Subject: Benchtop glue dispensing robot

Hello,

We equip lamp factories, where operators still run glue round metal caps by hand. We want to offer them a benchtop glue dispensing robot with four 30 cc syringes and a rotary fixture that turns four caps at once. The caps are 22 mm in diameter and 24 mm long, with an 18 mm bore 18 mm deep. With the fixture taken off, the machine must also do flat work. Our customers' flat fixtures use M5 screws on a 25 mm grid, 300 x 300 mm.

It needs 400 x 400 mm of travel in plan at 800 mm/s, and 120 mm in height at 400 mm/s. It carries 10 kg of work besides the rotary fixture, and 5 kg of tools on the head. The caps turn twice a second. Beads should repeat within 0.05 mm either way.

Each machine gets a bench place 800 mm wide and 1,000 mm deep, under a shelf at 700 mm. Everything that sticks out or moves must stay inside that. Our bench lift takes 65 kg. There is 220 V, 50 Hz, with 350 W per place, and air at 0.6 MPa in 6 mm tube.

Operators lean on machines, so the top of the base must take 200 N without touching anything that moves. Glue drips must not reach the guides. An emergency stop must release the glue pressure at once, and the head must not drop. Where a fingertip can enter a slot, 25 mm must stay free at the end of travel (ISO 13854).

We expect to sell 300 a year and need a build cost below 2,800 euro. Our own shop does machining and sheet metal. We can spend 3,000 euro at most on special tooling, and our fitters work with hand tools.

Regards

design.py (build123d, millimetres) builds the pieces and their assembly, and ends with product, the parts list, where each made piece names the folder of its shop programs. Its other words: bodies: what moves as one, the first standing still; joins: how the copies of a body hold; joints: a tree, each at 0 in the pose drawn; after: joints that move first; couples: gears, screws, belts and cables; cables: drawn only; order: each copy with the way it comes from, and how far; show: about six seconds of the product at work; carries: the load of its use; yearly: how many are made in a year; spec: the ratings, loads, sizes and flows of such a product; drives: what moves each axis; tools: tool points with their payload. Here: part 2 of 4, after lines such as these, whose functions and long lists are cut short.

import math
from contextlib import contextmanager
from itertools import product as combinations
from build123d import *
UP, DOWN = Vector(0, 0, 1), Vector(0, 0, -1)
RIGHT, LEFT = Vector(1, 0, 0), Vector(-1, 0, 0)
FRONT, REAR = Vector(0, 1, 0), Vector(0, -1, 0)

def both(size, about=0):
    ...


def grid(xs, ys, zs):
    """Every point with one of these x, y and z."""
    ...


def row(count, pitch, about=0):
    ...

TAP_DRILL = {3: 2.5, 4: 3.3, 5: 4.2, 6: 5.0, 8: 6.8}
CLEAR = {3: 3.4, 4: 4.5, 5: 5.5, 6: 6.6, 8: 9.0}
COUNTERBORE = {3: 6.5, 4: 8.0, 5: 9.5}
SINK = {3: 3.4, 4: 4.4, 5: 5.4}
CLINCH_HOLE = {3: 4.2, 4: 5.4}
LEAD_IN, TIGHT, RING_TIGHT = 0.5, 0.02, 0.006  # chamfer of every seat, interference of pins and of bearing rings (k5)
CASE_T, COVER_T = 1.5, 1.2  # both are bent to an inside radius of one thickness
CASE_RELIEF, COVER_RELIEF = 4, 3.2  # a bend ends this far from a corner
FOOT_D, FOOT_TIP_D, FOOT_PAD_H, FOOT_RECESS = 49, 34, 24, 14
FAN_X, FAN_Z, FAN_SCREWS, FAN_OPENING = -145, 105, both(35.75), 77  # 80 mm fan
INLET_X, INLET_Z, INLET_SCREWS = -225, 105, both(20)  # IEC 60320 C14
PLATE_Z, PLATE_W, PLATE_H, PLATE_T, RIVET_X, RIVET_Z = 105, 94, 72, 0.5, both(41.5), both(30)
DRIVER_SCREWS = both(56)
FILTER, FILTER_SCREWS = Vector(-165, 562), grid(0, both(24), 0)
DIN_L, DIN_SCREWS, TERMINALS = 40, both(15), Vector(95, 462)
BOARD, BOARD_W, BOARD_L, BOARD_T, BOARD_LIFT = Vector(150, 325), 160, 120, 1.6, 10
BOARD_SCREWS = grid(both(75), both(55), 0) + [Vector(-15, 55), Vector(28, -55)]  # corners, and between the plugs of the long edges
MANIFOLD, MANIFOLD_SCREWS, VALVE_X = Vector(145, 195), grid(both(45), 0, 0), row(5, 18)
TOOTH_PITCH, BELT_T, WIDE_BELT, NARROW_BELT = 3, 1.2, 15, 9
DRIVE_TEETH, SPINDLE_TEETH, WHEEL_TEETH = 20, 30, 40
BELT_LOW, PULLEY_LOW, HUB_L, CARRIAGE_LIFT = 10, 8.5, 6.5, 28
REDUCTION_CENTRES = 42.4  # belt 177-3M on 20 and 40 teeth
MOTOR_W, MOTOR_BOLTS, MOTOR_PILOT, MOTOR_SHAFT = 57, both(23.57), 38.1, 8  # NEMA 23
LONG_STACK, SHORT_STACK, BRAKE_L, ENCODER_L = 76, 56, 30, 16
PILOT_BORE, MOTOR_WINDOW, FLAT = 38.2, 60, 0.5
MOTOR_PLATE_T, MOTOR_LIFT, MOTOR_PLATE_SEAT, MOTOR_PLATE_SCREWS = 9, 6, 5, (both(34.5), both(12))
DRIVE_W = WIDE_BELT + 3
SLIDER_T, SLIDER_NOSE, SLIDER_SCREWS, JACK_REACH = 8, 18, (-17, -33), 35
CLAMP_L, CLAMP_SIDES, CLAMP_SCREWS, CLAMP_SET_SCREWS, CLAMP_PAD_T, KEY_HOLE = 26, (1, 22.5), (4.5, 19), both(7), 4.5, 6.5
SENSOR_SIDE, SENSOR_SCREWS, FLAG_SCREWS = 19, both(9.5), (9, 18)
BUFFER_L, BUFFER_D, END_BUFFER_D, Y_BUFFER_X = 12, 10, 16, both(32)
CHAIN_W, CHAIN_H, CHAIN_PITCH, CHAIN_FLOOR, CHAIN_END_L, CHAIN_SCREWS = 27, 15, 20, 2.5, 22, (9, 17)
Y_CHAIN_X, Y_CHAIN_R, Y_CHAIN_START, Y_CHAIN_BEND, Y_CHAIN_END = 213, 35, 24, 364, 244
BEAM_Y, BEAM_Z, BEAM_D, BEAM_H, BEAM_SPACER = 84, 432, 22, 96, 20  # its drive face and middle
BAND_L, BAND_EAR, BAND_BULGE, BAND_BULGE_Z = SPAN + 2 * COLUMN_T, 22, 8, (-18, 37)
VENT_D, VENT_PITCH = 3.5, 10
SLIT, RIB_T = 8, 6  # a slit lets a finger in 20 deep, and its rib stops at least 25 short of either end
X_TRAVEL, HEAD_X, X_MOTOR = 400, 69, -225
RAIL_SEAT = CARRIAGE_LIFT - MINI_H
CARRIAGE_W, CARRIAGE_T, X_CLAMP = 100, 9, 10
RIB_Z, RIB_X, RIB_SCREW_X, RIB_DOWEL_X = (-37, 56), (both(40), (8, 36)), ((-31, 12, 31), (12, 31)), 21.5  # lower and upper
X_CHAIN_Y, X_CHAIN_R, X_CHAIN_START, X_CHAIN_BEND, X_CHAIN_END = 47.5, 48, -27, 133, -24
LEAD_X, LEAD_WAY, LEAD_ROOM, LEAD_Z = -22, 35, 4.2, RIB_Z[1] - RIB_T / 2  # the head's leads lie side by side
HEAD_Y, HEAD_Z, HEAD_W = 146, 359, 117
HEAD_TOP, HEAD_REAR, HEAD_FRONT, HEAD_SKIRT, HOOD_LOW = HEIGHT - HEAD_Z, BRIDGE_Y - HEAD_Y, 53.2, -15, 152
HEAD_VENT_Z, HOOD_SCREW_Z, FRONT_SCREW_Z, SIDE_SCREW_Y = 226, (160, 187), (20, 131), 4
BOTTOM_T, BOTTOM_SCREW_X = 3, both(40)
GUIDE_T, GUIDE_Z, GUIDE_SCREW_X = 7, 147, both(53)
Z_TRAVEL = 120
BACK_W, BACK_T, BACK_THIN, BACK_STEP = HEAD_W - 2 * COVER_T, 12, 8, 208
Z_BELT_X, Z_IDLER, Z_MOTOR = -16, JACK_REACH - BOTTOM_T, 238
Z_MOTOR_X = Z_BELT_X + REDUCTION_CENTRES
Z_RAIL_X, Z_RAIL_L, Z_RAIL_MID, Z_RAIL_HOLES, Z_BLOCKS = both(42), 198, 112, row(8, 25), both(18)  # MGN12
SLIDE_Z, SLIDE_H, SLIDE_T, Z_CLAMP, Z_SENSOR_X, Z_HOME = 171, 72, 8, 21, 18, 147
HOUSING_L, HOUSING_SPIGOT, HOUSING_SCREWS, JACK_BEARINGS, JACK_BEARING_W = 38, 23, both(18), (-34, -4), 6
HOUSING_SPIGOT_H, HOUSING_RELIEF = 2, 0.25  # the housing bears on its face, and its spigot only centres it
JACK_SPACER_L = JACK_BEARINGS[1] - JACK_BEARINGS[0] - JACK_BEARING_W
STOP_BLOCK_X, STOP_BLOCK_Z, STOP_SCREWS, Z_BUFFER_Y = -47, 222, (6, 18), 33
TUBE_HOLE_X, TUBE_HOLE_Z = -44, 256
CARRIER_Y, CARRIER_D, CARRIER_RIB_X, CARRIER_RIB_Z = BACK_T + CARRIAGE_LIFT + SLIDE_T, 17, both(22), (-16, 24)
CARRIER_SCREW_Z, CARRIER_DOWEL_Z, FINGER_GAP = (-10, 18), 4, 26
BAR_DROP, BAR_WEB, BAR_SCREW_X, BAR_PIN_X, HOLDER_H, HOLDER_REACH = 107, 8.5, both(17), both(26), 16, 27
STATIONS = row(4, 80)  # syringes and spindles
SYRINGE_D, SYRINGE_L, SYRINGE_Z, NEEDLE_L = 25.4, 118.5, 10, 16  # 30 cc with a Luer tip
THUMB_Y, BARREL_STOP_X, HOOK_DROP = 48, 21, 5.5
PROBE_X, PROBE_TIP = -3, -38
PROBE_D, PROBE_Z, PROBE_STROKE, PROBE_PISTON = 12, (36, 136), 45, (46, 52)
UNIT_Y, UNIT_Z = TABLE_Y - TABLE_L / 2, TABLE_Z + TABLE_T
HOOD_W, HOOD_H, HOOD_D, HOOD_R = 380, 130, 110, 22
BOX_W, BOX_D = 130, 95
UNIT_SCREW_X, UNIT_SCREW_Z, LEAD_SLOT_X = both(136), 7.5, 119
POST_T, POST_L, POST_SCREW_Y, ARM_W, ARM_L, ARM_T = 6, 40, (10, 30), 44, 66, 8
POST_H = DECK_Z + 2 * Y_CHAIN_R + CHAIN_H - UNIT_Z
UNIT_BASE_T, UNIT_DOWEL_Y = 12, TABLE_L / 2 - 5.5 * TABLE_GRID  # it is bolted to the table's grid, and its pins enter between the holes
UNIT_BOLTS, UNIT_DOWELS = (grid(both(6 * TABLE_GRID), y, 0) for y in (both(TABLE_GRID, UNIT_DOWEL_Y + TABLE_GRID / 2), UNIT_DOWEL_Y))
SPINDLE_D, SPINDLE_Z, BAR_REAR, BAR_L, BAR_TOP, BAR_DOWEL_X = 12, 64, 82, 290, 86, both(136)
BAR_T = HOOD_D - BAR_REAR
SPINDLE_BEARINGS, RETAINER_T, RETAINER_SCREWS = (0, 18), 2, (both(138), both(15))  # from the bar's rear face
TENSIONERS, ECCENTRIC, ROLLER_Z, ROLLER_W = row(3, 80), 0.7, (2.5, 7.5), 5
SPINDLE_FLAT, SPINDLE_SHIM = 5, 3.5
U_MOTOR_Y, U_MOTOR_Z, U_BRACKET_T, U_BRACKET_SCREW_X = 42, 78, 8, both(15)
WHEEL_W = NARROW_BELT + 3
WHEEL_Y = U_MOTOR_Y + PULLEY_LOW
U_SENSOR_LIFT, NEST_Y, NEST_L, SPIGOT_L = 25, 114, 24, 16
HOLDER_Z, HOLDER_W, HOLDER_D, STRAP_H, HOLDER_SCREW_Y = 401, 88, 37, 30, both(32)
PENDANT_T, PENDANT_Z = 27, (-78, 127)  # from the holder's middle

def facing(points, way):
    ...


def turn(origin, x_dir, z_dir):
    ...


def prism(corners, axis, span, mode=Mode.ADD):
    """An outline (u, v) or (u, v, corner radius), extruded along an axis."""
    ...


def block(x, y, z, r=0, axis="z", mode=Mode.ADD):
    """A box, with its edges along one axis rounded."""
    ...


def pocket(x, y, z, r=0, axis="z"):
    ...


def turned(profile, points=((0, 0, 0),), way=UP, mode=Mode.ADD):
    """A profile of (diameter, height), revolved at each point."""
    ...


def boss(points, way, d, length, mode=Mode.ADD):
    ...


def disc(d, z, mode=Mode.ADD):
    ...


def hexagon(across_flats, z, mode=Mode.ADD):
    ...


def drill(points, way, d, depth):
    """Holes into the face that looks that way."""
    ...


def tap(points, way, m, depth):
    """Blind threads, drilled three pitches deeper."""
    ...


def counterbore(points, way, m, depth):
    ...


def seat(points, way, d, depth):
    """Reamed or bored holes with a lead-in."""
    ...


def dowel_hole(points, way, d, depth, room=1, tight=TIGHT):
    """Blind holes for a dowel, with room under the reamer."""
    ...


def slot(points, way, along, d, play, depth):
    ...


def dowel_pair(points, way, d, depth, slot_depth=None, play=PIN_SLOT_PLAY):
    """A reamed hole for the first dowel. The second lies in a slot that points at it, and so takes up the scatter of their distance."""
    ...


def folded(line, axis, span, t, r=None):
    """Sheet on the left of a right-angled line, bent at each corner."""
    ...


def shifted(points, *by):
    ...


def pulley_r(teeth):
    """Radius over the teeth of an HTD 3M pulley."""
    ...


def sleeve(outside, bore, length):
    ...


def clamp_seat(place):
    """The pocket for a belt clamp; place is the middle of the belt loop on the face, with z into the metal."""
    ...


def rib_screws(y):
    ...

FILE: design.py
# ======================================================================== Head and Z axis
def make_back_plate():
    beam = UP * (BEAM_Z - HEAD_Z)
    motor, shaft = Vector(Z_MOTOR_X, BACK_THIN, Z_MOTOR), Vector(Z_BELT_X, 0, Z_MOTOR)
    with BuildPart() as part:
        block(BACK_W, (0, BACK_THIN), (0, HEAD_TOP - 3))
        block(BACK_W, (0, BACK_T), (0, BACK_STEP))
        for side in (-1, 1):  # shoulders for the rails
            block((side * (Z_RAIL_X[1] + 6), side * BACK_W / 2), (BACK_T, BACK_T + 2), (0, BACK_STEP))
        drill(shifted(grid(Z_RAIL_X, BACK_T, Z_RAIL_HOLES), 0, 0, Z_RAIL_MID) + shifted(grid(Z_SENSOR_X, BACK_T, SENSOR_SCREWS), 0, 0, Z_HOME), FRONT, 3, BACK_T)
        drill(grid(Z_BELT_X, BACK_T, [Z_IDLER - u for u in SLIDER_SCREWS]), FRONT, 4, BACK_T)
        counterbore(shifted(rib_screws(BACK_T), beam), FRONT, 3, BACK_T)
        seat(shifted(grid(RIB_DOWEL_X, 0, RIB_Z), beam), REAR, 3 - TIGHT, BACK_T)
        tap(grid(GUIDE_SCREW_X, 0, GUIDE_Z), REAR, 3, 7)
        slot([motor], FRONT, RIGHT, PILOT_BORE, 2, BACK_THIN)  # NEMA 23 face, slotted to tension the belt
        slot(shifted(grid(MOTOR_BOLTS, 0, MOTOR_BOLTS), motor), FRONT, RIGHT, CLEAR[4], 2, BACK_THIN)
        drill([shaft], REAR, 16, BACK_THIN)
        seat([shaft], REAR, HOUSING_SPIGOT, HOUSING_SPIGOT_H + HOUSING_RELIEF)
        drill(shifted(grid(0, 0, HOUSING_SCREWS), shaft), REAR, 5, BACK_THIN)
        drill(grid(X_CLAMP, 0, [BEAM_Z - HEAD_Z - u for u in CLAMP_SCREWS]), REAR, KEY_HOLE, BACK_T)  # before the X belt clamp's screws
        drill(shifted(grid(STOP_BLOCK_X, 0, STOP_SCREWS), 0, 0, STOP_BLOCK_Z), REAR, CLEAR[4], BACK_THIN)
        drill([(TUBE_HOLE_X, 0, TUBE_HOLE_Z)], REAR, 16, BACK_THIN)
        drill([(Z_SENSOR_X, 0, Z_HOME + 30)], REAR, 13, BACK_T)
        tap(grid(BOTTOM_SCREW_X, BACK_T / 2, 0), DOWN, 4, 9)
        for way in (LEFT, RIGHT):
            tap(grid(way.X * BACK_W / 2, SIDE_SCREW_Y, HOOD_SCREW_Z + FRONT_SCREW_Z), way, 3, 7)
    return part.part


def make_lead_guide():
    """It holds the leads flat on the back plate above their bend."""
    with BuildPart() as part:
        block(BACK_W - 1, (-GUIDE_T, 0), 8, 1, "y")
        pocket(both(LEAD_WAY / 2, LEAD_X), (-LEAD_ROOM, 0), 8)
        drill(grid(GUIDE_SCREW_X, 0, 0), FRONT, CLEAR[3], GUIDE_T)
    return part.part


def make_jackshaft_housing():
    with BuildPart() as part:
        block(25, 52, (-HOUSING_L, 0), 3)
        disc(HOUSING_SPIGOT - 0.04, (0, HOUSING_SPIGOT_H))
        seat([(0, 0, HOUSING_SPIGOT_H)], UP, 19, HOUSING_SPIGOT_H - JACK_BEARINGS[0])  # two 698 bearings, H7
        drill([(0, 0, HOUSING_SPIGOT_H)], UP, 16, HOUSING_L + HOUSING_SPIGOT_H)
        counterbore(grid(0, HOUSING_SCREWS, -HOUSING_L), DOWN, 5, HOUSING_L)
    return part.part


JACKSHAFT = [(10.5, JACK_BEARINGS[0] - 2), (10.5, JACK_BEARINGS[0]), (8 + RING_TIGHT, JACK_BEARINGS[0]), (8 + RING_TIGHT, 2), (7.99, 2.5), (7.99, 38.5), (7, 39)]
JACKSHAFT_FLAT = (10, 39)


def make_jackshaft():
    with BuildPart() as part:
        turned([(0, JACKSHAFT[0][1]), *JACKSHAFT, (0, JACKSHAFT[-1][1])])
        pocket((MOTOR_SHAFT / 2 - FLAT, 5), 10, JACKSHAFT_FLAT)
    return part.part


def make_jackshaft_outer_spacer():
    return sleeve(18.9, 16, JACK_SPACER_L)


def make_jackshaft_inner_spacer():
    return sleeve(10.5, 8.1, JACK_SPACER_L)


def make_jackshaft_collar():
    return sleeve(10.5, 8.1, PULLEY_LOW - 2)


def make_stop_block():
    with BuildPart() as part:
        block(14, (0, 32), (0, 24))
        tap(grid(0, 0, STOP_SCREWS), REAR, 4, 10)
        drill([(0, Z_BUFFER_Y - BACK_THIN, 0)], DOWN, TAP_DRILL[4], 24)
        drill([(0, Z_BUFFER_Y - BACK_THIN, 0)], DOWN, 4, 9)
    return part.part


def slide_screws(y):
    return [p + q for p in grid(Z_RAIL_X, y, Z_BLOCKS) for q in grid(both(10), 0, both(7.5))]


def make_z_slide():
    """A channel that straddles the belt"""
    with BuildPart() as part:
        block(112, (-RAIL_SEAT, SLIDE_T), SLIDE_H)
        pocket(57, (-RAIL_SEAT, 0), SLIDE_H)
        drill(slide_screws(SLIDE_T), FRONT, CLEAR[3], RAIL_SEAT + SLIDE_T)
        drill(slide_screws(SLIDE_T), FRONT, 6, 6)
        clamp_seat(turn((Z_BELT_X, 0, Z_CLAMP), UP, FRONT))
        drill(grid([Z_BELT_X + u for u in CLAMP_SCREWS], SLIDE_T, Z_CLAMP), FRONT, CLEAR[3], SLIDE_T)
        drill(grid(CARRIER_RIB_X, SLIDE_T, CARRIER_SCREW_Z), FRONT, 3, SLIDE_T)
        seat(grid(CARRIER_RIB_X, SLIDE_T, CARRIER_DOWEL_Z), FRONT, 3 - TIGHT, SLIDE_T)
        tap(grid([Z_SENSOR_X - u for u in FLAG_SCREWS], 4, -SLIDE_H / 2), DOWN, 3, 7)
    return part.part


def make_bottom_plate():
    with BuildPart() as part:
        block(HEAD_W, (HEAD_SKIRT, HEAD_FRONT), (-BOTTOM_T, 0), 2)
        for x in BOTTOM_SCREW_X:  # notches in the rear edge
            pocket(both(9.5, x), (HEAD_SKIRT - 2, HEAD_SKIRT + 6), (-BOTTOM_T, 0), 1)
        drill(grid(BOTTOM_SCREW_X, BACK_T / 2, 0) + grid(Z_BELT_X, BACK_T + SLIDER_T / 2, 0), UP, CLEAR[4], BOTTOM_T)
        drill([(BOTTOM_SCREW_X[0], Z_BUFFER_Y, 0)], UP, 4, BOTTOM_T)
    return part.part


def open_box(width, z, face, rim):
    """A face across y, with its two sides and its top folded toward the rim."""
    t, gap, half, (low, top) = COVER_T, COVER_RELIEF, width / 2, z
    way = 1 if rim > face else -1
    folded([(-half, rim), (-half, face), (half, face), (half, rim)][::way], "z", (low, top - gap), t)
    folded([(rim, top), (face, top), (face, low)][::way], "x", width - 2 * gap, t)
    block(width - 2 * t - 0.4, (face + way * gap, rim), (top - t, top))
    for side in (-1, 1):
        block((side * (half - t), side * half), (face + way * gap, rim), (low, top))


def make_head_hood():
    with BuildPart() as part:
        open_box(HEAD_W, (HOOD_LOW, HEAD_TOP), HEAD_REAR, BACK_THIN + 1)
        drill(grid(row(7, VENT_PITCH), HEAD_REAR, row(7, VENT_PITCH, HEAD_VENT_Z)), REAR, VENT_D, COVER_T)
        drill(grid(HEAD_W / 2, SIDE_SCREW_Y, HOOD_SCREW_Z), RIGHT, CLEAR[3], HEAD_W)
    return part.part


def make_head_front_cover():
    band, slit = BEAM_Z - HEAD_Z, (SLIDE_Z - Z_TRAVEL + CARRIER_RIB_Z[0] - FINGER_GAP, SLIDE_Z + CARRIER_RIB_Z[1] + FINGER_GAP)
    with BuildPart() as part:
        open_box(HEAD_W, (0.3, HEAD_TOP), HEAD_FRONT, HEAD_SKIRT)
        pocket(HEAD_W, (HEAD_SKIRT, BACK_THIN + 1.3), (HOOD_LOW - 0.3, HEAD_TOP))
        pocket(HEAD_W, (HEAD_SKIRT, HEAD_SKIRT + BAND_BULGE), (band + BAND_BULGE_Z[0] - 3, band + BAND_BULGE_Z[1] + 3))
        for x in CARRIER_RIB_X:
            pocket(both(SLIT / 2, x), (HEAD_FRONT - COVER_T, HEAD_FRONT), slit, 2, "y")
        drill([(TUBE_HOLE_X, HEAD_FRONT, TUBE_HOLE_Z)], FRONT, 18, COVER_T)
        drill(grid(HEAD_W / 2, SIDE_SCREW_Y, FRONT_SCREW_Z), RIGHT, CLEAR[3], HEAD_W)
    return part.part


HEAD_BRACKET_LEG, HEAD_BRACKET_T, HEAD_BRACKET_Y, HEAD_BRACKET_Z = 15, 2, -4, (120, 208)


def make_head_bracket():
    """An angle for a camera, lamp or valve."""
    leg, t = HEAD_BRACKET_LEG, HEAD_BRACKET_T
    with BuildPart() as part:
        prism([(0, 0), (0, leg), (-t, leg), (-t, t), (-leg, t), (-leg, 0)], "z", HEAD_BRACKET_Z)
        drill(grid(-9.5, 0, (178, 203)), REAR, CLEAR[5], t)
        drill(grid(0, SIDE_SCREW_Y - HEAD_BRACKET_Y, HOOD_SCREW_Z + FRONT_SCREW_Z[1:]), RIGHT, CLEAR[3], t)
    return part.part


def make_head_wing():
    """A painted angle on the head's right side."""
    t, low, top, leg = COVER_T, HEAD_BRACKET_Z[0], 195, 10.5
    with BuildPart() as part:
        folded([(0, HEAD_BRACKET_LEG), (0, 0), (leg, 0)], "z", (low, top), t)
        prism([(leg, HOOD_SCREW_Z[0]), (leg, top), (leg - 4, top)], "y", (0, t), Mode.SUBTRACT)
        drill(grid(0, SIDE_SCREW_Y - HEAD_BRACKET_Y, HOOD_SCREW_Z + FRONT_SCREW_Z[1:]), LEFT, CLEAR[3], t)
    return part.part


def make_tool_carrier():
    with BuildPart() as part:
        block(62, (CARRIER_D - 8, CARRIER_D), (-BAR_DROP - 12, CARRIER_RIB_Z[1]))
        for x in CARRIER_RIB_X:
            block(both(RIB_T / 2, x), (0, CARRIER_D), CARRIER_RIB_Z)
        drill(grid(CARRIER_RIB_X, CARRIER_D, CARRIER_SCREW_Z), FRONT, CLEAR[3], CARRIER_D)
        dowel_pair(grid(CARRIER_RIB_X, 0, CARRIER_DOWEL_Z), REAR, 3, CARRIER_D, slot_depth=6.5, play=RIB_T)
        drill(grid(BAR_SCREW_X, CARRIER_D, -BAR_DROP), FRONT, 5, 8)
        dowel_pair(grid(BAR_PIN_X, CARRIER_D, -BAR_DROP), FRONT, 4, 8)
        counterbore([(PROBE_X, CARRIER_D - 8, -BAR_DROP)], REAR, 4, 8)
    return part.part


def make_tool_bar():
    """Its groove keeps the clamps upright, and its slots set their pitch"""
    with BuildPart() as part:
        block(280, (0, 10), 24)
        pocket(280, (BAR_WEB, 10), HOLDER_H + 0.1)
        slot(grid(STATIONS, BAR_WEB, 0), FRONT, RIGHT, CLEAR[4], 4, BAR_WEB)
        drill(grid(BAR_SCREW_X, BAR_WEB, 0), FRONT, CLEAR[5], BAR_WEB)
        seat(grid(BAR_PIN_X, 0, 0), REAR, 4 - TIGHT, BAR_WEB)
        drill([(PROBE_X, BAR_WEB, 0)], FRONT, CLEAR[4], BAR_WEB)
    return part.part


def make_syringe_clamp():
    """The barrel's adapter seats on a stop screw in its lug. That levels the needle, and lets it 47 down for flat work on the table"""
    lug = BARREL_STOP_X + 5.5
    right = [(16.5, 0, 1), (lug, 20, 4), (lug, 32, 4), (11, 39, 8), (11, 54, 1)]
    left = [(-11, 54, 1), (-11, 42, 8), (-16.5, 35, 4), (-16.5, 0, 1)]
    with BuildPart() as part:
        prism(right + left, "z", HOLDER_H)
        drill([(0, HOLDER_REACH, HOLDER_H / 2)], UP, SYRINGE_D + 0.1, HOLDER_H)
        drill([(BARREL_STOP_X, HOLDER_REACH, HOLDER_H / 2)], UP, 5, HOLDER_H)
        pocket(6.5, (HOLDER_REACH, 54), HOLDER_H)
        drill([(11, THUMB_Y, 0)], RIGHT, CLEAR[4], 11)
        drill([(-11, THUMB_Y, 0)], LEFT, 4, 11)
        tap([(0, 0, 0)], REAR, 4, 9)
    return part.part


def make_probe_holder():
    with BuildPart() as part:
        block(PROBE_D + 6, (0, HOLDER_REACH + 13), HOLDER_H, 1)
        seat([(0, HOLDER_REACH, HOLDER_H / 2)], UP, PROBE_D, HOLDER_H)
        drill([(0, HOLDER_REACH + 13, 0)], FRONT, 4, 13)
        tap([(0, 0, 0)], REAR, 4, 10)
    return part.part


# ======================================================================== Rotary unit
def make_rotary_base():
    t, half = UNIT_BASE_T, HOOD_W / 2 - COVER_T
    bracket = grid(U_BRACKET_SCREW_X, U_MOTOR_Y + U_BRACKET_T / 2, 0)
    with BuildPart() as part:
        block((0.8 - half, half), (COVER_T, HOOD_D - COVER_T - 0.8), (0, t), 4)
        for window in ((-136, -38), (38, 98)):
            pocket(window, (18, 72), (0, t), 8)
        drill(UNIT_BOLTS, DOWN, CLEAR[5], t)
        seat(UNIT_DOWELS, DOWN, 6 - TIGHT, t)
        dowel_pair(grid(BAR_DOWEL_X, BAR_REAR + BAR_T / 2, 0), DOWN, 6, t)
        counterbore(grid(STATIONS, BAR_REAR + BAR_T / 2, 0), DOWN, 5, t)
        slot(bracket, DOWN, RIGHT, CLEAR[4], 1, t)
        slot(bracket, DOWN, RIGHT, COUNTERBORE[4], 1, SINK[4])
        drill(shifted(grid(SENSOR_SCREWS, WHEEL_Y - 0.5, 0), STATIONS[-1], 0), DOWN, 3, t)
        tap(grid(UNIT_SCREW_X, COVER_T, UNIT_SCREW_Z), REAR, 4, 9)
        tap(grid(half, POST_SCREW_Y, t / 2), RIGHT, 4, 11)
    return part.part


def make_bearing_bar():
    foot = UNIT_BASE_T - SPINDLE_Z
    with BuildPart() as part:
        block(BAR_L, (0, BAR_T), (foot, BAR_TOP - SPINDLE_Z))
        seat(grid(STATIONS, 0, 0), REAR, 28, SPINDLE_BEARINGS[1] + 8)  # two 6001 bearings each, H7
        drill(grid(STATIONS, 0, 0), REAR, 24, BAR_T)
        for x in TENSIONERS:
            pocket(both(32, x), (0, BAR_T - 4), (foot + 6, -21), 7.5, "y")
        counterbore(grid([x + ECCENTRIC for x in TENSIONERS], BAR_T, 0), FRONT, 4, BAR_T)
        tap(grid(RETAINER_SCREWS[0], 0, RETAINER_SCREWS[1]), REAR, 3, 8)
        tap(grid(STATIONS, BAR_T / 2, foot), DOWN, 5, 11)
        dowel_hole(grid(BAR_DOWEL_X, BAR_T / 2, foot), DOWN, 6, 8)
    return part.part


def make_bearing_retainer():
    with BuildPart() as part:
        block(BAR_L - 2, (-RETAINER_T, 0), 40, 3, "y")
        drill(grid(STATIONS, 0, 0), FRONT, 24, RETAINER_T)
        drill(grid([x + ECCENTRIC for x in TENSIONERS], 0, 0), FRONT, CLEAR[4], RETAINER_T)
        drill(grid(RETAINER_SCREWS[0], 0, RETAINER_SCREWS[1]), FRONT, CLEAR[3], RETAINER_T)
    return part.part


# Along the spindle from the bar's rear face: M12 x 1 tail, pulley and bearing seats, collar, nose
SPINDLE = [(10.6, -40), (12, -39.3), (12, 17), (12 + RING_TIGHT, 18), (12 + RING_TIGHT, 26), (17, 26), (17, 32), (12, 32), (12, 49.5), (11, 50)]
SPINDLE_THREAD, SPINDLE_FLATS = 9.5, ((-41, -1), (36, 50))


def make_spindle():
    with BuildPart() as part:
        turned([(0, SPINDLE[0][1]), *SPINDLE, (0, SPINDLE[-1][1])])
        for flat in SPINDLE_FLATS:
            pocket((SPINDLE_FLAT, 7), 12, flat)
    return part.part


def make_bearing_spacer():
    return sleeve(27.8, 24, SPINDLE_BEARINGS[1] - 8)


def make_bearing_inner_spacer():
    """The locknut clamps through it onto the spindle's collar, so that none of its force passes the balls"""
    return sleeve(17, 12.1, SPINDLE_BEARINGS[1] - 8)


def make_spindle_spacer():
    return sleeve(21, 12.1, WHEEL_W)


POST_HEAD = ROLLER_Z[1] + ROLLER_W
TENSIONER_POST = [(7.4, 0.2), (8, 0.5), (8, POST_HEAD), (10.5, POST_HEAD), (10.5, POST_HEAD + 4.5)]
POST_FLATS, POST_HEXAGON = 9, (POST_HEAD + 0.5, POST_HEAD + 4.5)


def make_tensioner_post():
    """A spanner swings it down about its eccentric screw to tighten the spindle belt"""
    foot, top = TENSIONER_POST[0][1], POST_HEXAGON[0]
    with BuildPart() as part:
        turned([(0, foot), *TENSIONER_POST[:-1], (TENSIONER_POST[-1][0], top), (0, top)])
        hexagon(POST_FLATS, POST_HEXAGON)
        tap([(ECCENTRIC, 0, foot)], DOWN, 4, 10.5)
    return part.part


def make_index_disc():
    """Its bore is clocked by the spindle's flat. With its one blade turned up, a belt passes over the sensor"""
    with BuildPart() as part:
        block((0, 21), 6, (0, 1), 1)
        disc(21, (0, 1))
        drill([(0, 0, 1)], UP, SPINDLE_D + 0.2, 1)
        block((SPINDLE_FLAT + 0.1, 8), 8, (0, 1))
    return part.part


NEST = [(27, 0), (28, 0.5), (28, NEST_L), (17.8, NEST_L), (17.8, NEST_L + SPIGOT_L - 1), (15.8, NEST_L + SPIGOT_L)]
NEST_GROOVE_D, NEST_GROOVE, NEST_BORE, NEST_BORE_L, NEST_SCREW_Z = 15.5, (31, 33), 12.05, 19, 10
NEST_VENT_D, NEST_VENT_Z = 3, 21.5
INSERT_D, INSERT_L, INSERT_X = 5, 6, 13.5  # heat-set brass insert for the set screw


def make_nest():
    """An O-ring on its spigot grips the work from inside, and the air in the work leaves by the vent"""
    with BuildPart() as part:
        turned([(0, 0), *NEST, (0, NEST[-1][1])])
        turned([(d, z) for d, z in zip((NEST_GROOVE_D, NEST_GROOVE_D, 20, 20), NEST_GROOVE + NEST_GROOVE[::-1])], mode=Mode.SUBTRACT)
        seat([(0, 0, 0)], DOWN, NEST_BORE, NEST_BORE_L)
        drill([(0, 0, NEST_L + SPIGOT_L)], UP, NEST_VENT_D, NEST_L + SPIGOT_L)
        drill([(14, 0, NEST_VENT_Z)], RIGHT, 2, 14)
        drill([(14, 0, NEST_SCREW_Z)], RIGHT, INSERT_D, 14)
    return part.part


def make_u_motor_bracket():
    foot = UNIT_BASE_T - U_MOTOR_Z
    with BuildPart() as part:
        block(58, (0, U_BRACKET_T), (foot, 29))
        seat([(0, 0, 0)], REAR, PILOT_BORE, U_BRACKET_T)  # NEMA 23 face
        counterbore(grid(MOTOR_BOLTS, U_BRACKET_T, MOTOR_BOLTS), FRONT, 4, U_BRACKET_T)
        tap(grid(U_BRACKET_SCREW_X, U_BRACKET_T / 2, foot), DOWN, 4, 10)
    return part.part


def make_hood_wrap():
    half = HOOD_W / 2
    with BuildPart() as part:
        folded([(half, 0), (half, HOOD_H), (-half, HOOD_H), (-half, 0)], "y", (COVER_T, HOOD_D - COVER_T), COVER_T, HOOD_R - COVER_T)
        drill(grid(half, POST_SCREW_Y, UNIT_BASE_T / 2), RIGHT, CLEAR[4], COVER_T)
    return part.part


def hood_end():
    half = HOOD_W / 2
    prism([(-half, 0), (half, 0), (half, HOOD_H, HOOD_R), (-half, HOOD_H, HOOD_R)], "y", (0, COVER_T))


def make_hood_rear():
    with BuildPart() as part:
        hood_end()
        pocket(BOX_W - 20, (0, COVER_T), (-10, HOOD_H - 16), 5, "y")  # for the motor
        slot([(LEAD_SLOT_X, 0, 0)], REAR, UP, 13, 43, COVER_T)
        drill(grid(UNIT_SCREW_X, 0, UNIT_SCREW_Z), REAR, CLEAR[4], COVER_T)
    return part.part


def make_hood_front():
    with BuildPart() as part:
        hood_end()
        pocket(BAR_L + 2, (0, COVER_T), (-10, BAR_TOP + 1), 1, "y")
    return part.part


def make_motor_box():
    with BuildPart() as part:
        open_box(BOX_W, (0, HOOD_H), -BOX_D, 0)
    return part.part


def make_chain_post():
    with BuildPart() as part:
        block((0, POST_T), (0, POST_L), (0, POST_H))
        drill(grid(POST_T, POST_SCREW_Y, UNIT_BASE_T / 2), RIGHT, CLEAR[4], POST_T)
        tap(grid(POST_T / 2, POST_SCREW_Y, POST_H), UP, 3, 8)
    return part.part


ARM_CHAIN_SCREWS = shifted(grid(0, CHAIN_SCREWS, ARM_T), Y_CHAIN_X - HOOD_W / 2, Y_CHAIN_END - UNIT_Y)
ARM_SOCKET, ARM_TIE = Vector(36, 11, ARM_T), Vector(24, 14, ARM_T)


def make_chain_arm():
    with BuildPart() as part:
        block((0, ARM_W), (0, ARM_L), (0, ARM_T), 1)
        drill(grid(POST_T / 2, POST_SCREW_Y, ARM_T) + ARM_CHAIN_SCREWS, UP, CLEAR[3], ARM_T)
        drill(ARM_CHAIN_SCREWS, UP, COUNTERBORE[3], CHAIN_FLOOR)
        drill([ARM_SOCKET], UP, 3, ARM_T)
        drill([ARM_TIE], UP, CLEAR[4], ARM_T)
    return part.part


def make_controller_board():
    with BuildPart() as part:
        block(BOARD_W, BOARD_L, (0, BOARD_T))
        drill(BOARD_SCREWS, DOWN, 3.2, BOARD_T)
    return part.part


# ======================================================================== Standard parts
def cap_screw(m, length):
    head, key = {3: (5.5, 2.5), 4: (7, 3), 5: (8.5, 4), 6: (10, 5), 8: (13, 6)}[m]
    with BuildPart() as part:
        turned([(0, -length), (m, -length), (m, 0), (head, 0), (head, m), (0, m)])
        hexagon(key, (0.45 * m, m), Mode.SUBTRACT)
    return part.part


def button_screw(m, length):
    head, height, key = {3: (5.7, 1.65, 2), 4: (7.6, 2.2, 2.5)}[m]
    with BuildPart() as part:
        turned([(0, -length), (m, -length), (m, 0), (head, 0), (0.9 * head, 0.4 * height), (0.45 * head, height), (0, height)])
        hexagon(key, (0.4 * height, height), Mode.SUBTRACT)
    return part.part


def pan_screw(d, length):
    head, height = {3: (5.6, 2.4), 4: (8, 3.1), 4.2: (8, 3.4)}[d]
    with BuildPart() as part:
        turned([(0, -length), (d, -length), (d, 0), (head, 0), (head, 0.45 * height), (0.6 * head, height), (0, height)])
        pocket(d, d / 4, (height / 2, height))
        pocket(d / 4, d, (height / 2, height))
    return part.part


def sunk_screw(m, length):
    with BuildPart() as part:
        turned([(0, -length), (m, -length), (m, -0.62 * m), (2.24 * m, 0), (0, 0)])
        hexagon(m / 2 + 0.5, (-0.44 * m, 0), Mode.SUBTRACT)
    return part.part


def hex_screw(m, across_flats, head, length):
    with BuildPart() as part:
        hexagon(across_flats, (0, head))
        disc(m, (-length, 0))
    return part.part


def set_screw(m, length):
    with BuildPart() as part:
        disc(m, (-length, 0))
        hexagon(m / 2, (-1.5, 0), Mode.SUBTRACT)
    return part.part


def dowel(d, length):
    with BuildPart() as part:
        turned([(0, 0), (0.8 * d, 0), (d, d / 10), (d, length - d / 10), (0.8 * d, length), (0, length)])
    return part.part


def ring(outside, bore, length):
    with BuildPart() as part:
        turned([(bore, 0), (outside, 0), (outside, length), (bore, length)])
    return part.part


def nut(m, across_flats, height):
    with BuildPart() as part:
        hexagon(across_flats, (0, height))
        disc(m, (0, height), Mode.SUBTRACT)
    return part.part


def clinch_nut(m):
    body, height = {3: (6.3, 1.5), 4: (7.9, 2)}[m]
    with BuildPart() as part:
        turned([(m, -0.9), (CLINCH_HOLE[m], -0.9), (CLINCH_HOLE[m], 0), (body, 0), (body, height), (m, height)])
    return part.part


def threaded_insert(m, outside, length):
    with BuildPart() as part:
        turned([(m, -length), (outside, -length), (outside, 0), (m, 0)])
    return part.part


def hex_spacer(m, across_flats, length):
    with BuildPart() as part:
        hexagon(across_flats, (0, length))
        disc(m, (-6, 0))
        drill([(0, 0, length)], UP, m, 10)
    return part.part


def make_rivet():
    grip = CASE_T + PLATE_T
    with BuildPart() as part:
        turned([(0, 1.8), (3, 1.4), (5.2, 0), (3, 0), (3, -grip), (5.2, -grip), (3, -grip - 1.4), (0, -grip - 1.8)])
    return part.part


def make_o_ring():
    with BuildPart() as part:
        Torus(NEST_GROOVE_D / 2 + 0.75, 0.75)
    return part.part

# ======================================================================== Bought drive parts
def motor_case(stack, brake=0, encoder=ENCODER_L):
    half = MOTOR_W / 2
    square = lambda cut: [(sx * a, sy * b) for sx, sy in ((1, 1), (-1, 1), (-1, -1), (1, -1)) for a, b in ((half, half - cut), (half - cut, half))[::sx * sy]]
    with BuildPart() as part:
        prism(square(4), "z", (-10, 0))  # front bell
        prism(square(9), "z", (-stack, 0))  # stator
        prism(square(4), "z", (-stack, 16 - stack))  # rear bell
        disc(MOTOR_PILOT, (0, 1.6))
        if brake:
            disc(55, (-stack - brake, -stack))
        if encoder:
            block(48, 48, (-stack - brake - encoder, -stack - brake), 12)
        disc(35.6, (16 - stack, -11), Mode.SUBTRACT)
        disc(MOTOR_SHAFT + 0.06, (6 - stack, 1.6), Mode.SUBTRACT)
        drill(grid(MOTOR_BOLTS, MOTOR_BOLTS, 0), UP, 4, 10)
        prism(plug_key(8 - stack), "x", (half - 5, half), Mode.SUBTRACT)
    return part.part


def plug_key(z, half=6):
    return [(-half, z - 4), (half, z - 4), (half, z + 2), (4, z + 4), (-half, z + 4)]


def motor_rotor(stack):
    with BuildPart() as part:
        turned([(0, 7 - stack), (MOTOR_SHAFT, 7 - stack), (MOTOR_SHAFT, 20.5), (MOTOR_SHAFT - 1, 21), (0, 21)])
        disc(35, (16.1 - stack, -11.1))
        pocket((MOTOR_SHAFT / 2 - FLAT, 5), 10, (2.5, 21))
    return part.part


def make_motor_plug():
    with BuildPart() as part:
        block((0, 8.5), 16, 14, 1, "x")
        prism(plug_key(0, 6 + TIGHT), "x", (-5, 0))
    return part.part


def toothed_rim(teeth, belt, flanges=2):
    """An HTD 3M rim from z = 0. With one flange only, it slides into a belt that is already on its wheel."""
    radius, width = pulley_r(teeth), belt + 3
    disc(2 * radius, (1, width - 1))
    with Locations((0, 0, width / 2)), PolarLocations(radius - 0.2, teeth, start_angle=180 / teeth):
        Cylinder(0.95, width, mode=Mode.SUBTRACT)
    for z in ((0, 1), (width - 1, width))[:flanges]:
        disc(teeth + 3, z)


def pulley(teeth, belt, bore, hub=0, flanges=2):
    """Its set screw lies along +x: in a long hub, or else between the teeth."""
    with BuildPart() as part:
        toothed_rim(teeth, belt, flanges)
        if hub:
            disc(17, (-hub, 0))
        disc(bore + 0.02, (-hub, belt + 3), Mode.SUBTRACT)
        boss([(0, 0, -hub / 2 if hub == HUB_L else (belt + 3) / 2)], RIGHT, 4, 25, Mode.SUBTRACT)
    return part.part


def make_idler_pulley():
    bore = 11 - RING_TIGHT  # two 685 bearings
    with BuildPart() as part:
        toothed_rim(DRIVE_TEETH, WIDE_BELT)
        turned([(0, 0), (bore, 0), (bore, 6), (9.5, 6), (9.5, 12), (bore, 12), (bore, 18), (0, 18)], mode=Mode.SUBTRACT)
    return part.part


def belt_outline(wheels, grow):
    """The face inside a belt that runs anticlockwise round wheels (x, y, r); r is negative where its back touches."""
    circles = [(Vector(x, y), r + grow) for x, y, r in wheels]
    runs = []
    for (a, ra), (b, rb) in zip(circles, circles[1:] + circles[:1]):
        along, lean = (b - a).normalized(), (ra - rb) / (b - a).length
        out = along * lean + along.cross(UP) * math.sqrt(1 - lean * lean)
        runs.append((a + out * ra, b + out * rb))
    with BuildSketch(mode=Mode.PRIVATE) as face:
        with BuildLine():
            for (start, end), (following, _) in zip(runs, runs[1:] + runs[:1]):
                Line(start, end)
                TangentArc(end, following, tangent=end - start)
        make_face()
    return face.sketch


def belt(wheels, width):
    with BuildPart() as part:
        extrude(belt_outline(wheels, BELT_T), amount=width, dir=UP)
        extrude(belt_outline(wheels, 0), amount=width, dir=UP, mode=Mode.SUBTRACT)
    return part.part


def axis_belt(centres):
    return belt([(x, 0, pulley_r(DRIVE_TEETH)) for x in (0, centres)], WIDE_BELT)


def make_reduction_belt():
    return belt([(0, 0, pulley_r(WHEEL_TEETH)), (REDUCTION_CENTRES, 0, pulley_r(DRIVE_TEETH))], NARROW_BELT)


def make_spindle_belt():
    wheels = [(x, 0, pulley_r(SPINDLE_TEETH)) for x in STATIONS] + [(x, 0, -8 - BELT_T) for x in TENSIONERS]
    return belt(sorted(wheels, reverse=True), NARROW_BELT)


def rail_section(width, height, play=0):
    x, groove = width / 2 + play, height * 0.7
    side = [(x, 0), (x, groove - 1.5), (x - 1.2, groove), (x, groove + 1.5), (x, height + play)]
    return side + [(-u, v) for u, v in side[::-1]]


def rail(width, height, length, holes, m, sink):
    with BuildPart() as part:
        prism(rail_section(width, height), "x", length)
        drill(grid(holes, 0, height), UP, m + 0.5, height)
        drill(grid(holes, 0, height), UP, 1.5 * m + 1.5, sink)
    return part.part


def guide_block(width, length, z, rail_size, screws, m, thread):
    with BuildPart() as part:
        block(length - 12, width, z)
        block(length, width - 1, (z[0], z[1] - 0.5))  # end caps with wipers
        prism(rail_section(*rail_size, play=0.03), "x", length, Mode.SUBTRACT)
        drill(grid(*screws, z[1]), UP, m, thread)
    return part.part


def buffer(d):
    with BuildPart() as part:
        turned([(0, -6), (4, -6), (4, 0), (d, 0), (d, BUFFER_L - 2), (d - 3, BUFFER_L), (0, BUFFER_L)])
    return part.part


def make_home_sensor():
    with BuildPart() as part:
        block(26, 13, (0, 3), 2)
        block(7, 13, (0, 12))
        pocket(7, 5, (3, 12))
        drill(grid(SENSOR_SCREWS, 0, 3), UP, CLEAR[3], 3)
    return part.part


def chain_links(radius, lower, upper):
    """A drag chain along x whose bend begins at x = 0, with a lower and an upper run."""
    half = CHAIN_H / 2
    centre = radius + half

    def band(inside, outside, width, mode):
        r0, r1 = radius + inside, radius + outside
        with BuildSketch(Plane.XZ, mode=Mode.PRIVATE) as side:
            with BuildLine():
                for r in (r0, r1):
                    ThreePointArc((0, centre - r), (r, centre), (0, centre + r))
                Polyline((0, centre - r0), (-lower, centre - r0), (-lower, centre - r1), (0, centre - r1))
                Polyline((0, centre + r0), (-upper, centre + r0), (-upper, centre + r1), (0, centre + r1))
            make_face()
        extrude(side.sketch, amount=width / 2, both=True, mode=mode)

    band(-half, half, CHAIN_W, Mode.ADD)
    band(CHAIN_FLOOR - half, half - CHAIN_FLOOR, 20, Mode.SUBTRACT)
    in_bend = round(math.pi * radius / CHAIN_PITCH)
    links = [Pos(x - lower, 0, half) for x in range(10, int(lower), CHAIN_PITCH)]
    links += [Pos(0, 0, centre) * Rot(0, -180 * (k + 0.5) / in_bend, 0) * Pos(0, 0, -radius) for k in range(in_bend)]
    links += [Pos(x - upper, 0, centre + radius) * Rot(0, 180, 0) for x in range(10, int(upper) - 9, CHAIN_PITCH)]
    with Locations(*links):
        with Locations((0, 0, half)):
            Box(9, 20, 7, mode=Mode.SUBTRACT)  # gaps between the crossbars
        with Locations(*grid(8, both(CHAIN_W / 2), 0)):
            Box(1, 1.6, CHAIN_H + 4, mode=Mode.SUBTRACT)  # joints of the side plates


def chain_run(radius, lower, upper, z):
    with BuildPart() as part:
        chain_links(radius, lower, upper)
        block((-lower, 2 * radius), CHAIN_W, z, mode=Mode.INTERSECT)
        if z[0] == 0:
            pocket((-lower, CHAIN_END_L - lower), 20, (CHAIN_H / 2, CHAIN_H))  # the end link is open over its screws
            turned([(0, 0), (6.72, 0), (3.4, -1.66), (3.4, -CHAIN_FLOOR), (0, -CHAIN_FLOOR)], grid([x - lower for x in CHAIN_SCREWS], 0, CHAIN_FLOOR), UP, Mode.SUBTRACT)
        else:
            drill(grid([x - upper for x in CHAIN_SCREWS], 0, z[1]), UP, 3, CHAIN_FLOOR)
        add(part.solids().sort_by(SortBy.VOLUME)[-1], mode=Mode.REPLACE)
    return part.part


def y_chain(moving):
    z = (CHAIN_H + 0.1, 2 * Y_CHAIN_R + CHAIN_H) if moving else (0, CHAIN_H)
    return chain_run(Y_CHAIN_R, Y_CHAIN_BEND - Y_CHAIN_START, Y_CHAIN_BEND - Y_CHAIN_END, z)


def x_chain(moving):
    z = (2 * X_CHAIN_R, 2 * X_CHAIN_R + CHAIN_H) if moving else (0, 2 * X_CHAIN_R - 0.1)
    with BuildPart() as part:
        add(chain_run(X_CHAIN_R, X_CHAIN_BEND - X_CHAIN_START, X_CHAIN_BEND - HEAD_X - X_CHAIN_END, z))
        if moving:
            pocket((0, 2 * X_CHAIN_R), CHAIN_W, z)
    return part.part


# ======================================================================== Bought outside parts; panel parts look along +z
def make_foot_pad():
    with BuildPart() as part:
        with BuildSketch(Plane.XZ) as section:
            with BuildLine():
                ThreePointArc((FOOT_TIP_D / 2, 0), (FOOT_D / 2 - 2.7, FOOT_PAD_H / 2), (FOOT_D / 2, FOOT_PAD_H))
                Polyline((FOOT_D / 2, FOOT_PAD_H), (4.5, FOOT_PAD_H), (4.5, FOOT_RECESS), (8, FOOT_RECESS), (8, 0), (FOOT_TIP_D / 2, 0))
            make_face()
            fillet(section.vertices().sort_by_distance((FOOT_TIP_D / 2, 0, 0))[0], 2)
        revolve(axis=Axis.Z)
    return part.part


def make_fan():
    with BuildPart() as part:
        block(80, 80, (-25, 0), 4)
        disc(FAN_OPENING, (-25, 0), Mode.SUBTRACT)
        disc(32, (-22, 0))
        with Locations((0, 0, -1)), PolarLocations(27, 4, start_angle=45):
            Box(26, 3, 2)  # struts
        with Locations((0, 0, -13)), PolarLocations(23.5, 7):
            Box(23, 23, 1.2, rotation=(35, 0, 0))  # blades
        drill(grid(FAN_SCREWS, FAN_SCREWS, 0), UP, 4.3, 25)
    return part.part


GUARD_WIRE = 1.6


def make_fan_guard():
    wire = GUARD_WIRE
    with BuildPart() as part:
        with Locations((0, 0, 1.2 * wire)):
            for radius in row(5, 7, 22):
                Torus(radius, wire / 2 - 0.1)
        for eye in grid(FAN_SCREWS, FAN_SCREWS, wire / 2):  # an upper and a lower wire, each bent to a V
            apex = Vector(0, math.copysign(2, eye.Y), eye.Z)
            boss([apex], (eye - apex).normalized(), wire - 0.2, (eye - apex).length - 3)
        with Locations(*grid(0, both(2), wire / 2)):
            Sphere(wire / 2 - 0.05)
        turned([(4.6, 0), (8, 0), (8, wire), (4.6, wire)], grid(FAN_SCREWS, FAN_SCREWS, 0))
    return part.part


def make_mains_inlet():
    with BuildPart() as part:
        prism([(25.5, 0, 5), (14, 17.5, 3), (-14, 17.5, 3), (-25.5, 0, 5), (-14, -17.5, 3), (14, -17.5, 3)], "z", (0, 3))
        block(27, 31, (-20, 0), 1)
        prism([(-12, -3), (12, -3), (12, 8), (7, 13), (-7, 13), (-12, 8)], "z", (-14, 3), Mode.SUBTRACT)
        for x, y in ((-7, 3), (0, 7), (7, 3)):
            block(both(1, x), both(2, y), (-28, 0))  # pins, and their tabs behind
        pocket(22, (-14, -6), (2, 3), 1)  # fuse drawer
        drill(grid(INLET_SCREWS, 0, 3), UP, CLEAR[3], 3)
    return part.part


def make_warning_label():
    with BuildPart() as part:
        block(76, 26, (0, 0.2), 2)
    return part.part


def make_air_fitting():
    with BuildPart() as part:
        turned([(0, -14), (12, -14), (12, -10), (14, -10), (14, 0), (13, 0), (13, 12), (10, 12), (10, 13.5), (12, 13.5), (12, 15), (0, 15)])
        hexagon(17, (0, 5))
        disc(6, (-14, 15), Mode.SUBTRACT)
    return part.part


def make_cable_clip():
    """A P-clip about its screw, for both leads of the rotary unit."""
    with BuildPart() as part:
        block(10, (-5, 8), (0, 2), 4)
        block(10, (4.5, 18), (0, 9), 4, "x")
        pocket(10, (5.5, 17), (1, 8), 3, "x")
        drill([(0, 0, 2)], UP, CLEAR[4], 2)
    return part.part


def make_cable_tie():
    with BuildPart() as part:
        block(2.5, (-1, ARM_TIE.Y - 0.8), (-22, ARM_T + 1), 1.2, "x")
        pocket(2.5, (0, ARM_TIE.Y - 1.8), (-21, ARM_T))
        block(4.5, (-3.5, -0.5), (ARM_T - 3, ARM_T + 1.5))
    return part.part


def make_fixture_socket():
    with BuildPart() as part:
        block(15, 22, (-15, 0), 2)
        drill([(0, 0, 0)], UP, CLEAR[3], 15)
        drill([(0, 0, -15)], DOWN, COUNTERBORE[3], 11)
        pocket(10, (-11, -6), (-12, -4))
    return part.part


def pendant_outline():
    """The wider display end rests on the holder's rim."""
    (low, top), grip, head, shoulder = PENDANT_Z, HOLDER_W / 2 - 2.5, HOLDER_W / 2 + 2, STRAP_H / 2
    side = [(grip, low, 10), (grip, shoulder), (head, shoulder), (head, top, 16)]
    return side + [(-c[0], *c[1:]) for c in side[::-1]]


def make_pendant_front():
    half = PENDANT_T / 2
    with BuildPart() as part:
        prism(pendant_outline(), "x", (-half, 0))
        prism([(-half, PENDANT_Z[0], 5), (0, PENDANT_Z[0]), (0, PENDANT_Z[1]), (-half, PENDANT_Z[1], 5)], "y", 100, Mode.INTERSECT)
        block((-half, -3), 26, (PENDANT_Z[1] - 12, PENDANT_Z[1] + 17), 6, "x")  # hanging lug
        drill([(-half, 0, PENDANT_Z[1] + 8)], LEFT, 8, half)
        pocket((-half, 1 - half), 68, (62, 112), 2, "x")  # display
        with Locations(*grid(-half, row(5, 14), row(8, 15, -8))):
            Box(1, 11, 11, mode=Mode.SUBTRACT)  # keys
    return part.part


def make_pendant_back():
    half = PENDANT_T / 2
    with BuildPart() as part:
        prism(pendant_outline(), "x", (0, half))
        prism([(0, PENDANT_Z[0]), (half, PENDANT_Z[0], 5), (half, PENDANT_Z[1], 5), (0, PENDANT_Z[1])], "y", 100, Mode.INTERSECT)
    return part.part


def make_pendant_plug():
    with BuildPart() as part:
        block(14, 32, (-20, 0), 4)
        turned([(0, -20), (12, -20), (10, -39), (0, -39)])
        for z in row(4, 4, -30):
            turned([(9, z), (14, z), (14, z + 1.5), (9, z + 1.5)], mode=Mode.SUBTRACT)  # ribs of the strain relief
    return part.part


def make_height_probe():
    """Air pushes its stylus out below the needles; without air a spring draws it 13 above them"""
    with BuildPart() as part:
        disc(PROBE_D - 0.04, PROBE_Z)
        disc(3.06, (PROBE_Z[0], PROBE_PISTON[0]), Mode.SUBTRACT)
        disc(8.06, (PROBE_PISTON[0], PROBE_PISTON[1] + PROBE_STROKE), Mode.SUBTRACT)
    return part.part


def make_probe_stylus():
    low, high = PROBE_PISTON
    return round_part((1.2, PROBE_TIP), (1.2, -16), (3, -15), (3, -12), (1.2, -11), (1.2, -4), (3, -2), (3, low), (8, low), (8, high))


# ======================================================================== Bought electrics, pneumatics and dispensing parts
def make_stepper_driver():
    with BuildPart() as part:
        block(76, 118, (0, 4))
        block((-20, 38), 102, (0, 34))
        for x in row(3, 6, -31):
            block(both(1, x), 102, (0, 34))  # cooling fins
        for y in row(3, 32):
            block((38, 50), both(13, y), (12, 28))  # plug-in terminals: motor and encoder, supply, signals
        drill(grid(0, DRIVER_SCREWS, 4), UP, CLEAR[4], 4)
    return part.part


def power_supply(length, width, screws, m):
    with BuildPart() as part:
        block(length, width, (0, 30))
        pocket((length / 2 - 14, length / 2), width, (8, 30))
        block((length / 2 - 14, length / 2), width - 20, (8, 24))  # covered terminals
        drill(screws, DOWN, m, 6)
    return part.part


def make_mains_filter():
    with BuildPart() as part:
        block(50, 36, (0, 29), 3)
        block(14, 58, (0, 1), 3)
        block(64, 20, (12, 22))  # shrouded tabs
        drill(FILTER_SCREWS, DOWN, CLEAR[4], 1)
    return part.part


def make_din_rail():
    side = [(13.5, 0), (13.5, 6.5), (17.5, 6.5), (17.5, 7.5), (12.5, 7.5), (12.5, 1)]  # EN 60715, 35 x 7.5
    with BuildPart() as part:
        prism(side + [(-y, z) for y, z in side[::-1]], "x", DIN_L)
        drill(grid(DIN_SCREWS, 0, 0), DOWN, CLEAR[4], 1)
    return part.part


def din_module(width, length, height):
    with BuildPart() as part:
        block(width, length, (4.5, height - 12))
        block(width, length - 24, (height - 12, height))
        pocket(width, 35, (6.5, 7.5))
        pocket(width, 33.8, (4.5, 6.5))
    return part.part


def make_valve_manifold():
    with BuildPart() as part:
        block(100, 40, (0, 40))
        for x in VALVE_X:
            block(both(7.5, x), (-20, 30), (40, 66), 1)
        for z, d in ((32, 4), (18, 6)):  # outlets to syringes and probe, exhausts
            turned([(d, 0), (d + 5, 0), (d + 5, 8), (d, 8)], grid(VALVE_X, -20, z), REAR)
        turned([(6, 0), (11, 0), (11, 8), (6, 8)], [(40, 20, 32)], FRONT)
        drill(MANIFOLD_SCREWS, DOWN, 4, 10)
    return part.part


def round_part(*profile):
    with BuildPart() as part:
        turned([(0, profile[0][1]), *profile, (0, profile[-1][1])])
    return part.part


def make_stop_button():
    return round_part((21, -40), (21, -12), (22, -12), (22, 0), (29, 0), (29, 8), (20, 8), (20, 18), (40, 18), (40, 25), (30, 30))


def make_push_button():
    return round_part((14, -28), (14, -12), (16, -12), (16, 0), (19, 0), (18, 2), (13, 2), (13, 4))


def make_usb_socket():
    with BuildPart() as part:
        add(round_part((22, -20), (22, 0), (26, 0), (25, 2)))
        pocket(12.5, 5.1, (-9, 2))  # USB type A
    return part.part


def round_socket(d):
    return round_part((d, -12), (d, 0), (d + 3, 0), (d + 3, 2), (d - 1, 2), (d - 1, 8), (d - 4, 8), (d - 4, 1))


def make_round_plug():
    return round_part((12, 1), (12, 8), (18, 8), (18, 16), (14, 18), (11, 30))


def make_regulator():
    return round_part((12, -56), (12, -48), (38, -48), (38, -CASE_T), (30, -CASE_T), (30, 9), (27, 9), (26, 35))


def make_gauge():
    return round_part((12, -36), (12, -24), (40, -24), (40, 0), (45, 0), (44, 4), (38, 4), (38, 3))


def make_mains_switch():
    with BuildPart() as part:
        block(21, 15, (0, 2))
        block(19, 12.7, (-11, 0))
        block(7.8, 4.8, (-17.1, -11))
        prism([(-8.3, 2), (8.3, 2), (8.3, 5.1), (-8.3, 3.1)], "y", 10)
    return part.part


def make_earth_lug():
    with BuildPart() as part:
        disc(9, (0, 0.8))
        block(4, (0, 16), (0, 0.8))
        block(4, (8, 16), (0, 4))
        disc(4.3, (0, 0.8), Mode.SUBTRACT)
    return part.part


def grommet(hole, bore, sheet):
    with BuildPart() as part:
        turned([(bore, -sheet - 1), (hole + 2, -sheet - 1), (hole + 2, -sheet), (hole, -sheet), (hole, 0), (hole + 2, 0), (hole + 2, 1), (bore, 1)])
    return part.part


def make_syringe():
    with BuildPart() as part:
        block(44, 28, (SYRINGE_L - 2, SYRINGE_L), 10)
        turned([(0, 0), (4, 0), (4, 8), (10, 8), (SYRINGE_D, 16), (SYRINGE_D, SYRINGE_L), (0, SYRINGE_L)])
        turned([(0, 0), (2, 0), (2, 9), (22.6, 17), (22.6, SYRINGE_L), (0, SYRINGE_L)], mode=Mode.SUBTRACT)
    return part.part


def make_piston():
    return round_part((2, 0), (22.68, 8), (22.68, 20), (20, 20), (20, 10))


def make_needle():
    with BuildPart() as part:
        turned([(1.2, -NEEDLE_L), (1.65, -NEEDLE_L), (1.65, -9), (3, -9), (6, 0), (7.5, 7), (4, 7), (4, 0), (1.2, -6)])
    return part.part


def make_syringe_adapter():
    """A quarter turn sets its two hooks under the barrel's flange, against 240 N at 6 bar."""
    with BuildPart() as part:
        block(54, 22, (-HOOK_DROP, 7), 3)
        disc(46.4, (-2.2, 0), Mode.SUBTRACT)
        pocket(30, 22, (-HOOK_DROP, 0))
        disc(22.6, (-10, 0))
        block(36, 28, (0, 7), 6)
        boss([(0, 14, 3.5)], FRONT, 6, 6)
        disc(2.5, (-10, 5), Mode.SUBTRACT)
        drill([(0, 20, 3.5)], FRONT, 2.4, 20)
    return part.part


def make_thumb_screw():
    return round_part((4, -22), (4, 0), (8, 0), (8, 6), (16, 6), (16, 9.5))


def make_workpiece():
    return round_part((18, SPIGOT_L + 2), (18, 0), (22, 0), (22, 24))


# ======================================================================== Places and order of assembly
# Set screws, locknuts and those screws on moving links that come without a locking patch take medium threadlocker.
# A belt that is "wound" is an endless one, laid on while its idler is slack or before its motor or rollers go in
PLACES, BODIES, JOINS, STEPS = {}, {"frame": []}, [], [[]]
ORIGIN = [Vector()]


class Datum:
    """A frame on one body. What is put in it gets its place, its body and its step of the order."""

    def __init__(self, location, body="frame"):
        self.location, self.body = location, body

    def at(self, location=Location(), body=None):
        return Datum(self.location * location, body or self.body)

    def way(self, way):
        return [round(v, 6) for v in (self.location * Pos(way)).position - self.location.position]

    def copy(self, piece, place):
        PLACES.setdefault(piece, []).append(self.location * (place if isinstance(place, Location) else Pos(place)))
        BODIES.setdefault(self.body, []).append(last(piece))
        return last(piece)

    def put(self, piece, places=ORIGIN, way=None, join=None, unit=None, travel=80, **words):
        """unit: the other part of a bought unit, and the body that carries it."""
        names = [self.copy(piece, place) for place in places]
        JOINS.extend([name, *join] for name in names if join)
        if unit:
            names += [self.at(body=unit[1]).copy(unit[0], place) for place in places]
        STEPS[-1].append({"put": names, **({"from": self.way(way), "travel": travel} if way else {}), **words})

    def drive(self, piece, points, way, join=None, travel=None):
        """Screws, nuts and the like, which come in along their own axis."""
        self.put(piece, facing(points, way), way, join, travel=travel or 60)

    @contextmanager
    def group(self, name, way=None, travel=200, path=None):
        STEPS.append([])
        yield
        steps = STEPS.pop()
        STEPS[-1] += [{"group": name, "steps": steps}, {"put": ["@" + name], **({"path": path} if path else {"from": self.way(way), "travel": travel})}]


def last(piece):
    return f"{piece}-{len(PLACES[piece])}"


def fit_drive_pulley(shaft, z):
    shaft.put("Drive pulley", [UP * z], UP)
    shaft.drive("Set screw M4x4", [(MOTOR_SHAFT / 2 - FLAT + 4, 0, z + DRIVE_W / 2)], RIGHT)


def fit_reduction_motor(face, axis, kind, plug, stack):
    rotor = face.at(body=f"{axis} motor")
    face.put(f"{kind} stator", unit=(f"{kind} rotor", rotor.body))
    rotor.put("Narrow pulley", [UP * PULLEY_LOW], UP)
    rotor.drive("Set screw M4x5", [(MOTOR_SHAFT / 2 - FLAT + 5, 0, PULLEY_LOW - HUB_L / 2)], RIGHT)
    fit_plug(face, f"{kind} stator", plug, stack)


def fit_plug(face, stator, plug, stack):
    face.put(plug, [Vector(MOTOR_W / 2, 0, 8 - stack)], RIGHT, (last(stator), "press"), travel=20)  # its contacts grip and a latch holds it


def fit_plate_motor(face, axis):
    motor = face.at(Pos(Z=MOTOR_LIFT) * Rot(Z=90))
    with face.group(f"{axis} motor unit", UP):
        motor.put("Motor stator", unit=("Motor rotor", f"{axis} motor"))
        fit_drive_pulley(motor.at(body=f"{axis} motor"), PULLEY_LOW - MOTOR_LIFT)
        face.put("Motor plate", way=UP)
        face.drive("Sunk screw M4x10", grid(MOTOR_BOLTS, MOTOR_BOLTS, MOTOR_PLATE_T), UP)
    face.drive("Screw M4x12", grid(*MOTOR_PLATE_SCREWS, MOTOR_PLATE_SEAT), UP)
    fit_plug(motor, "Motor stator", "Motor plug", LONG_STACK)


def fit_bearing(outer, size, place, way, inner_body, travel=80):
    outer.put(f"Bearing {size} outer", [place], way, unit=(f"Bearing {size} inner", inner_body), travel=travel)
    return last(f"Bearing {size} outer"), last(f"Bearing {size} inner")


def fit_idler(face, axis):
    wheel = face.at(body=f"{axis} idler")
    with face.group(f"{axis} idler unit", UP):
        wheel.put("Idler pulley", [UP * PULLEY_LOW])
        low = fit_bearing(wheel, 685, UP * (PULLEY_LOW + 1), DOWN, face.body)
        face.put("Idler spacer", [UP * (PULLEY_LOW + 6)], UP)
        high = fit_bearing(wheel, 685, UP * (PULLEY_LOW + 12), UP, face.body)
        face.put("Idler pin", way=UP)
        face.put("Idler shim", [UP * SLIDER_T], DOWN)
        face.put("Idler slider", way=DOWN, join=(last("Idler pin"), "press"))
        JOINS.extend([outer, last("Idler pulley"), "press"] for outer, _ in (low, high))
    face.drive("Screw M4x10", grid(SLIDER_SCREWS, 0, SLIDER_T - SINK[4]), UP)


def fit_belt_clamp(face, axis):
    clamp, back = face.at(Pos(Z=BELT_LOW)), pulley_r(DRIVE_TEETH) + BELT_T
    with face.group(f"{axis} clamp", UP, 60):
        clamp.put("Belt clamp")
        clamp.put("Clamp pad", [FRONT * back], DOWN)
        clamp.drive("Set screw M4x8", grid(CLAMP_SET_SCREWS, back + CLAMP_PAD_T - 1 + 8, WIDE_BELT / 2), FRONT)


def fit_sensor(face):
    face.put("Home sensor", way=UP, travel=30)
    face.drive("Button screw M3x8", grid(SENSOR_SCREWS, 0, 3), UP)


def fit_flag(edge):
    edge.put("Home flag", way=RIGHT, travel=30)
    edge.drive("Button screw M3x6", grid(COVER_T, FLAG_SCREWS, 4), RIGHT)
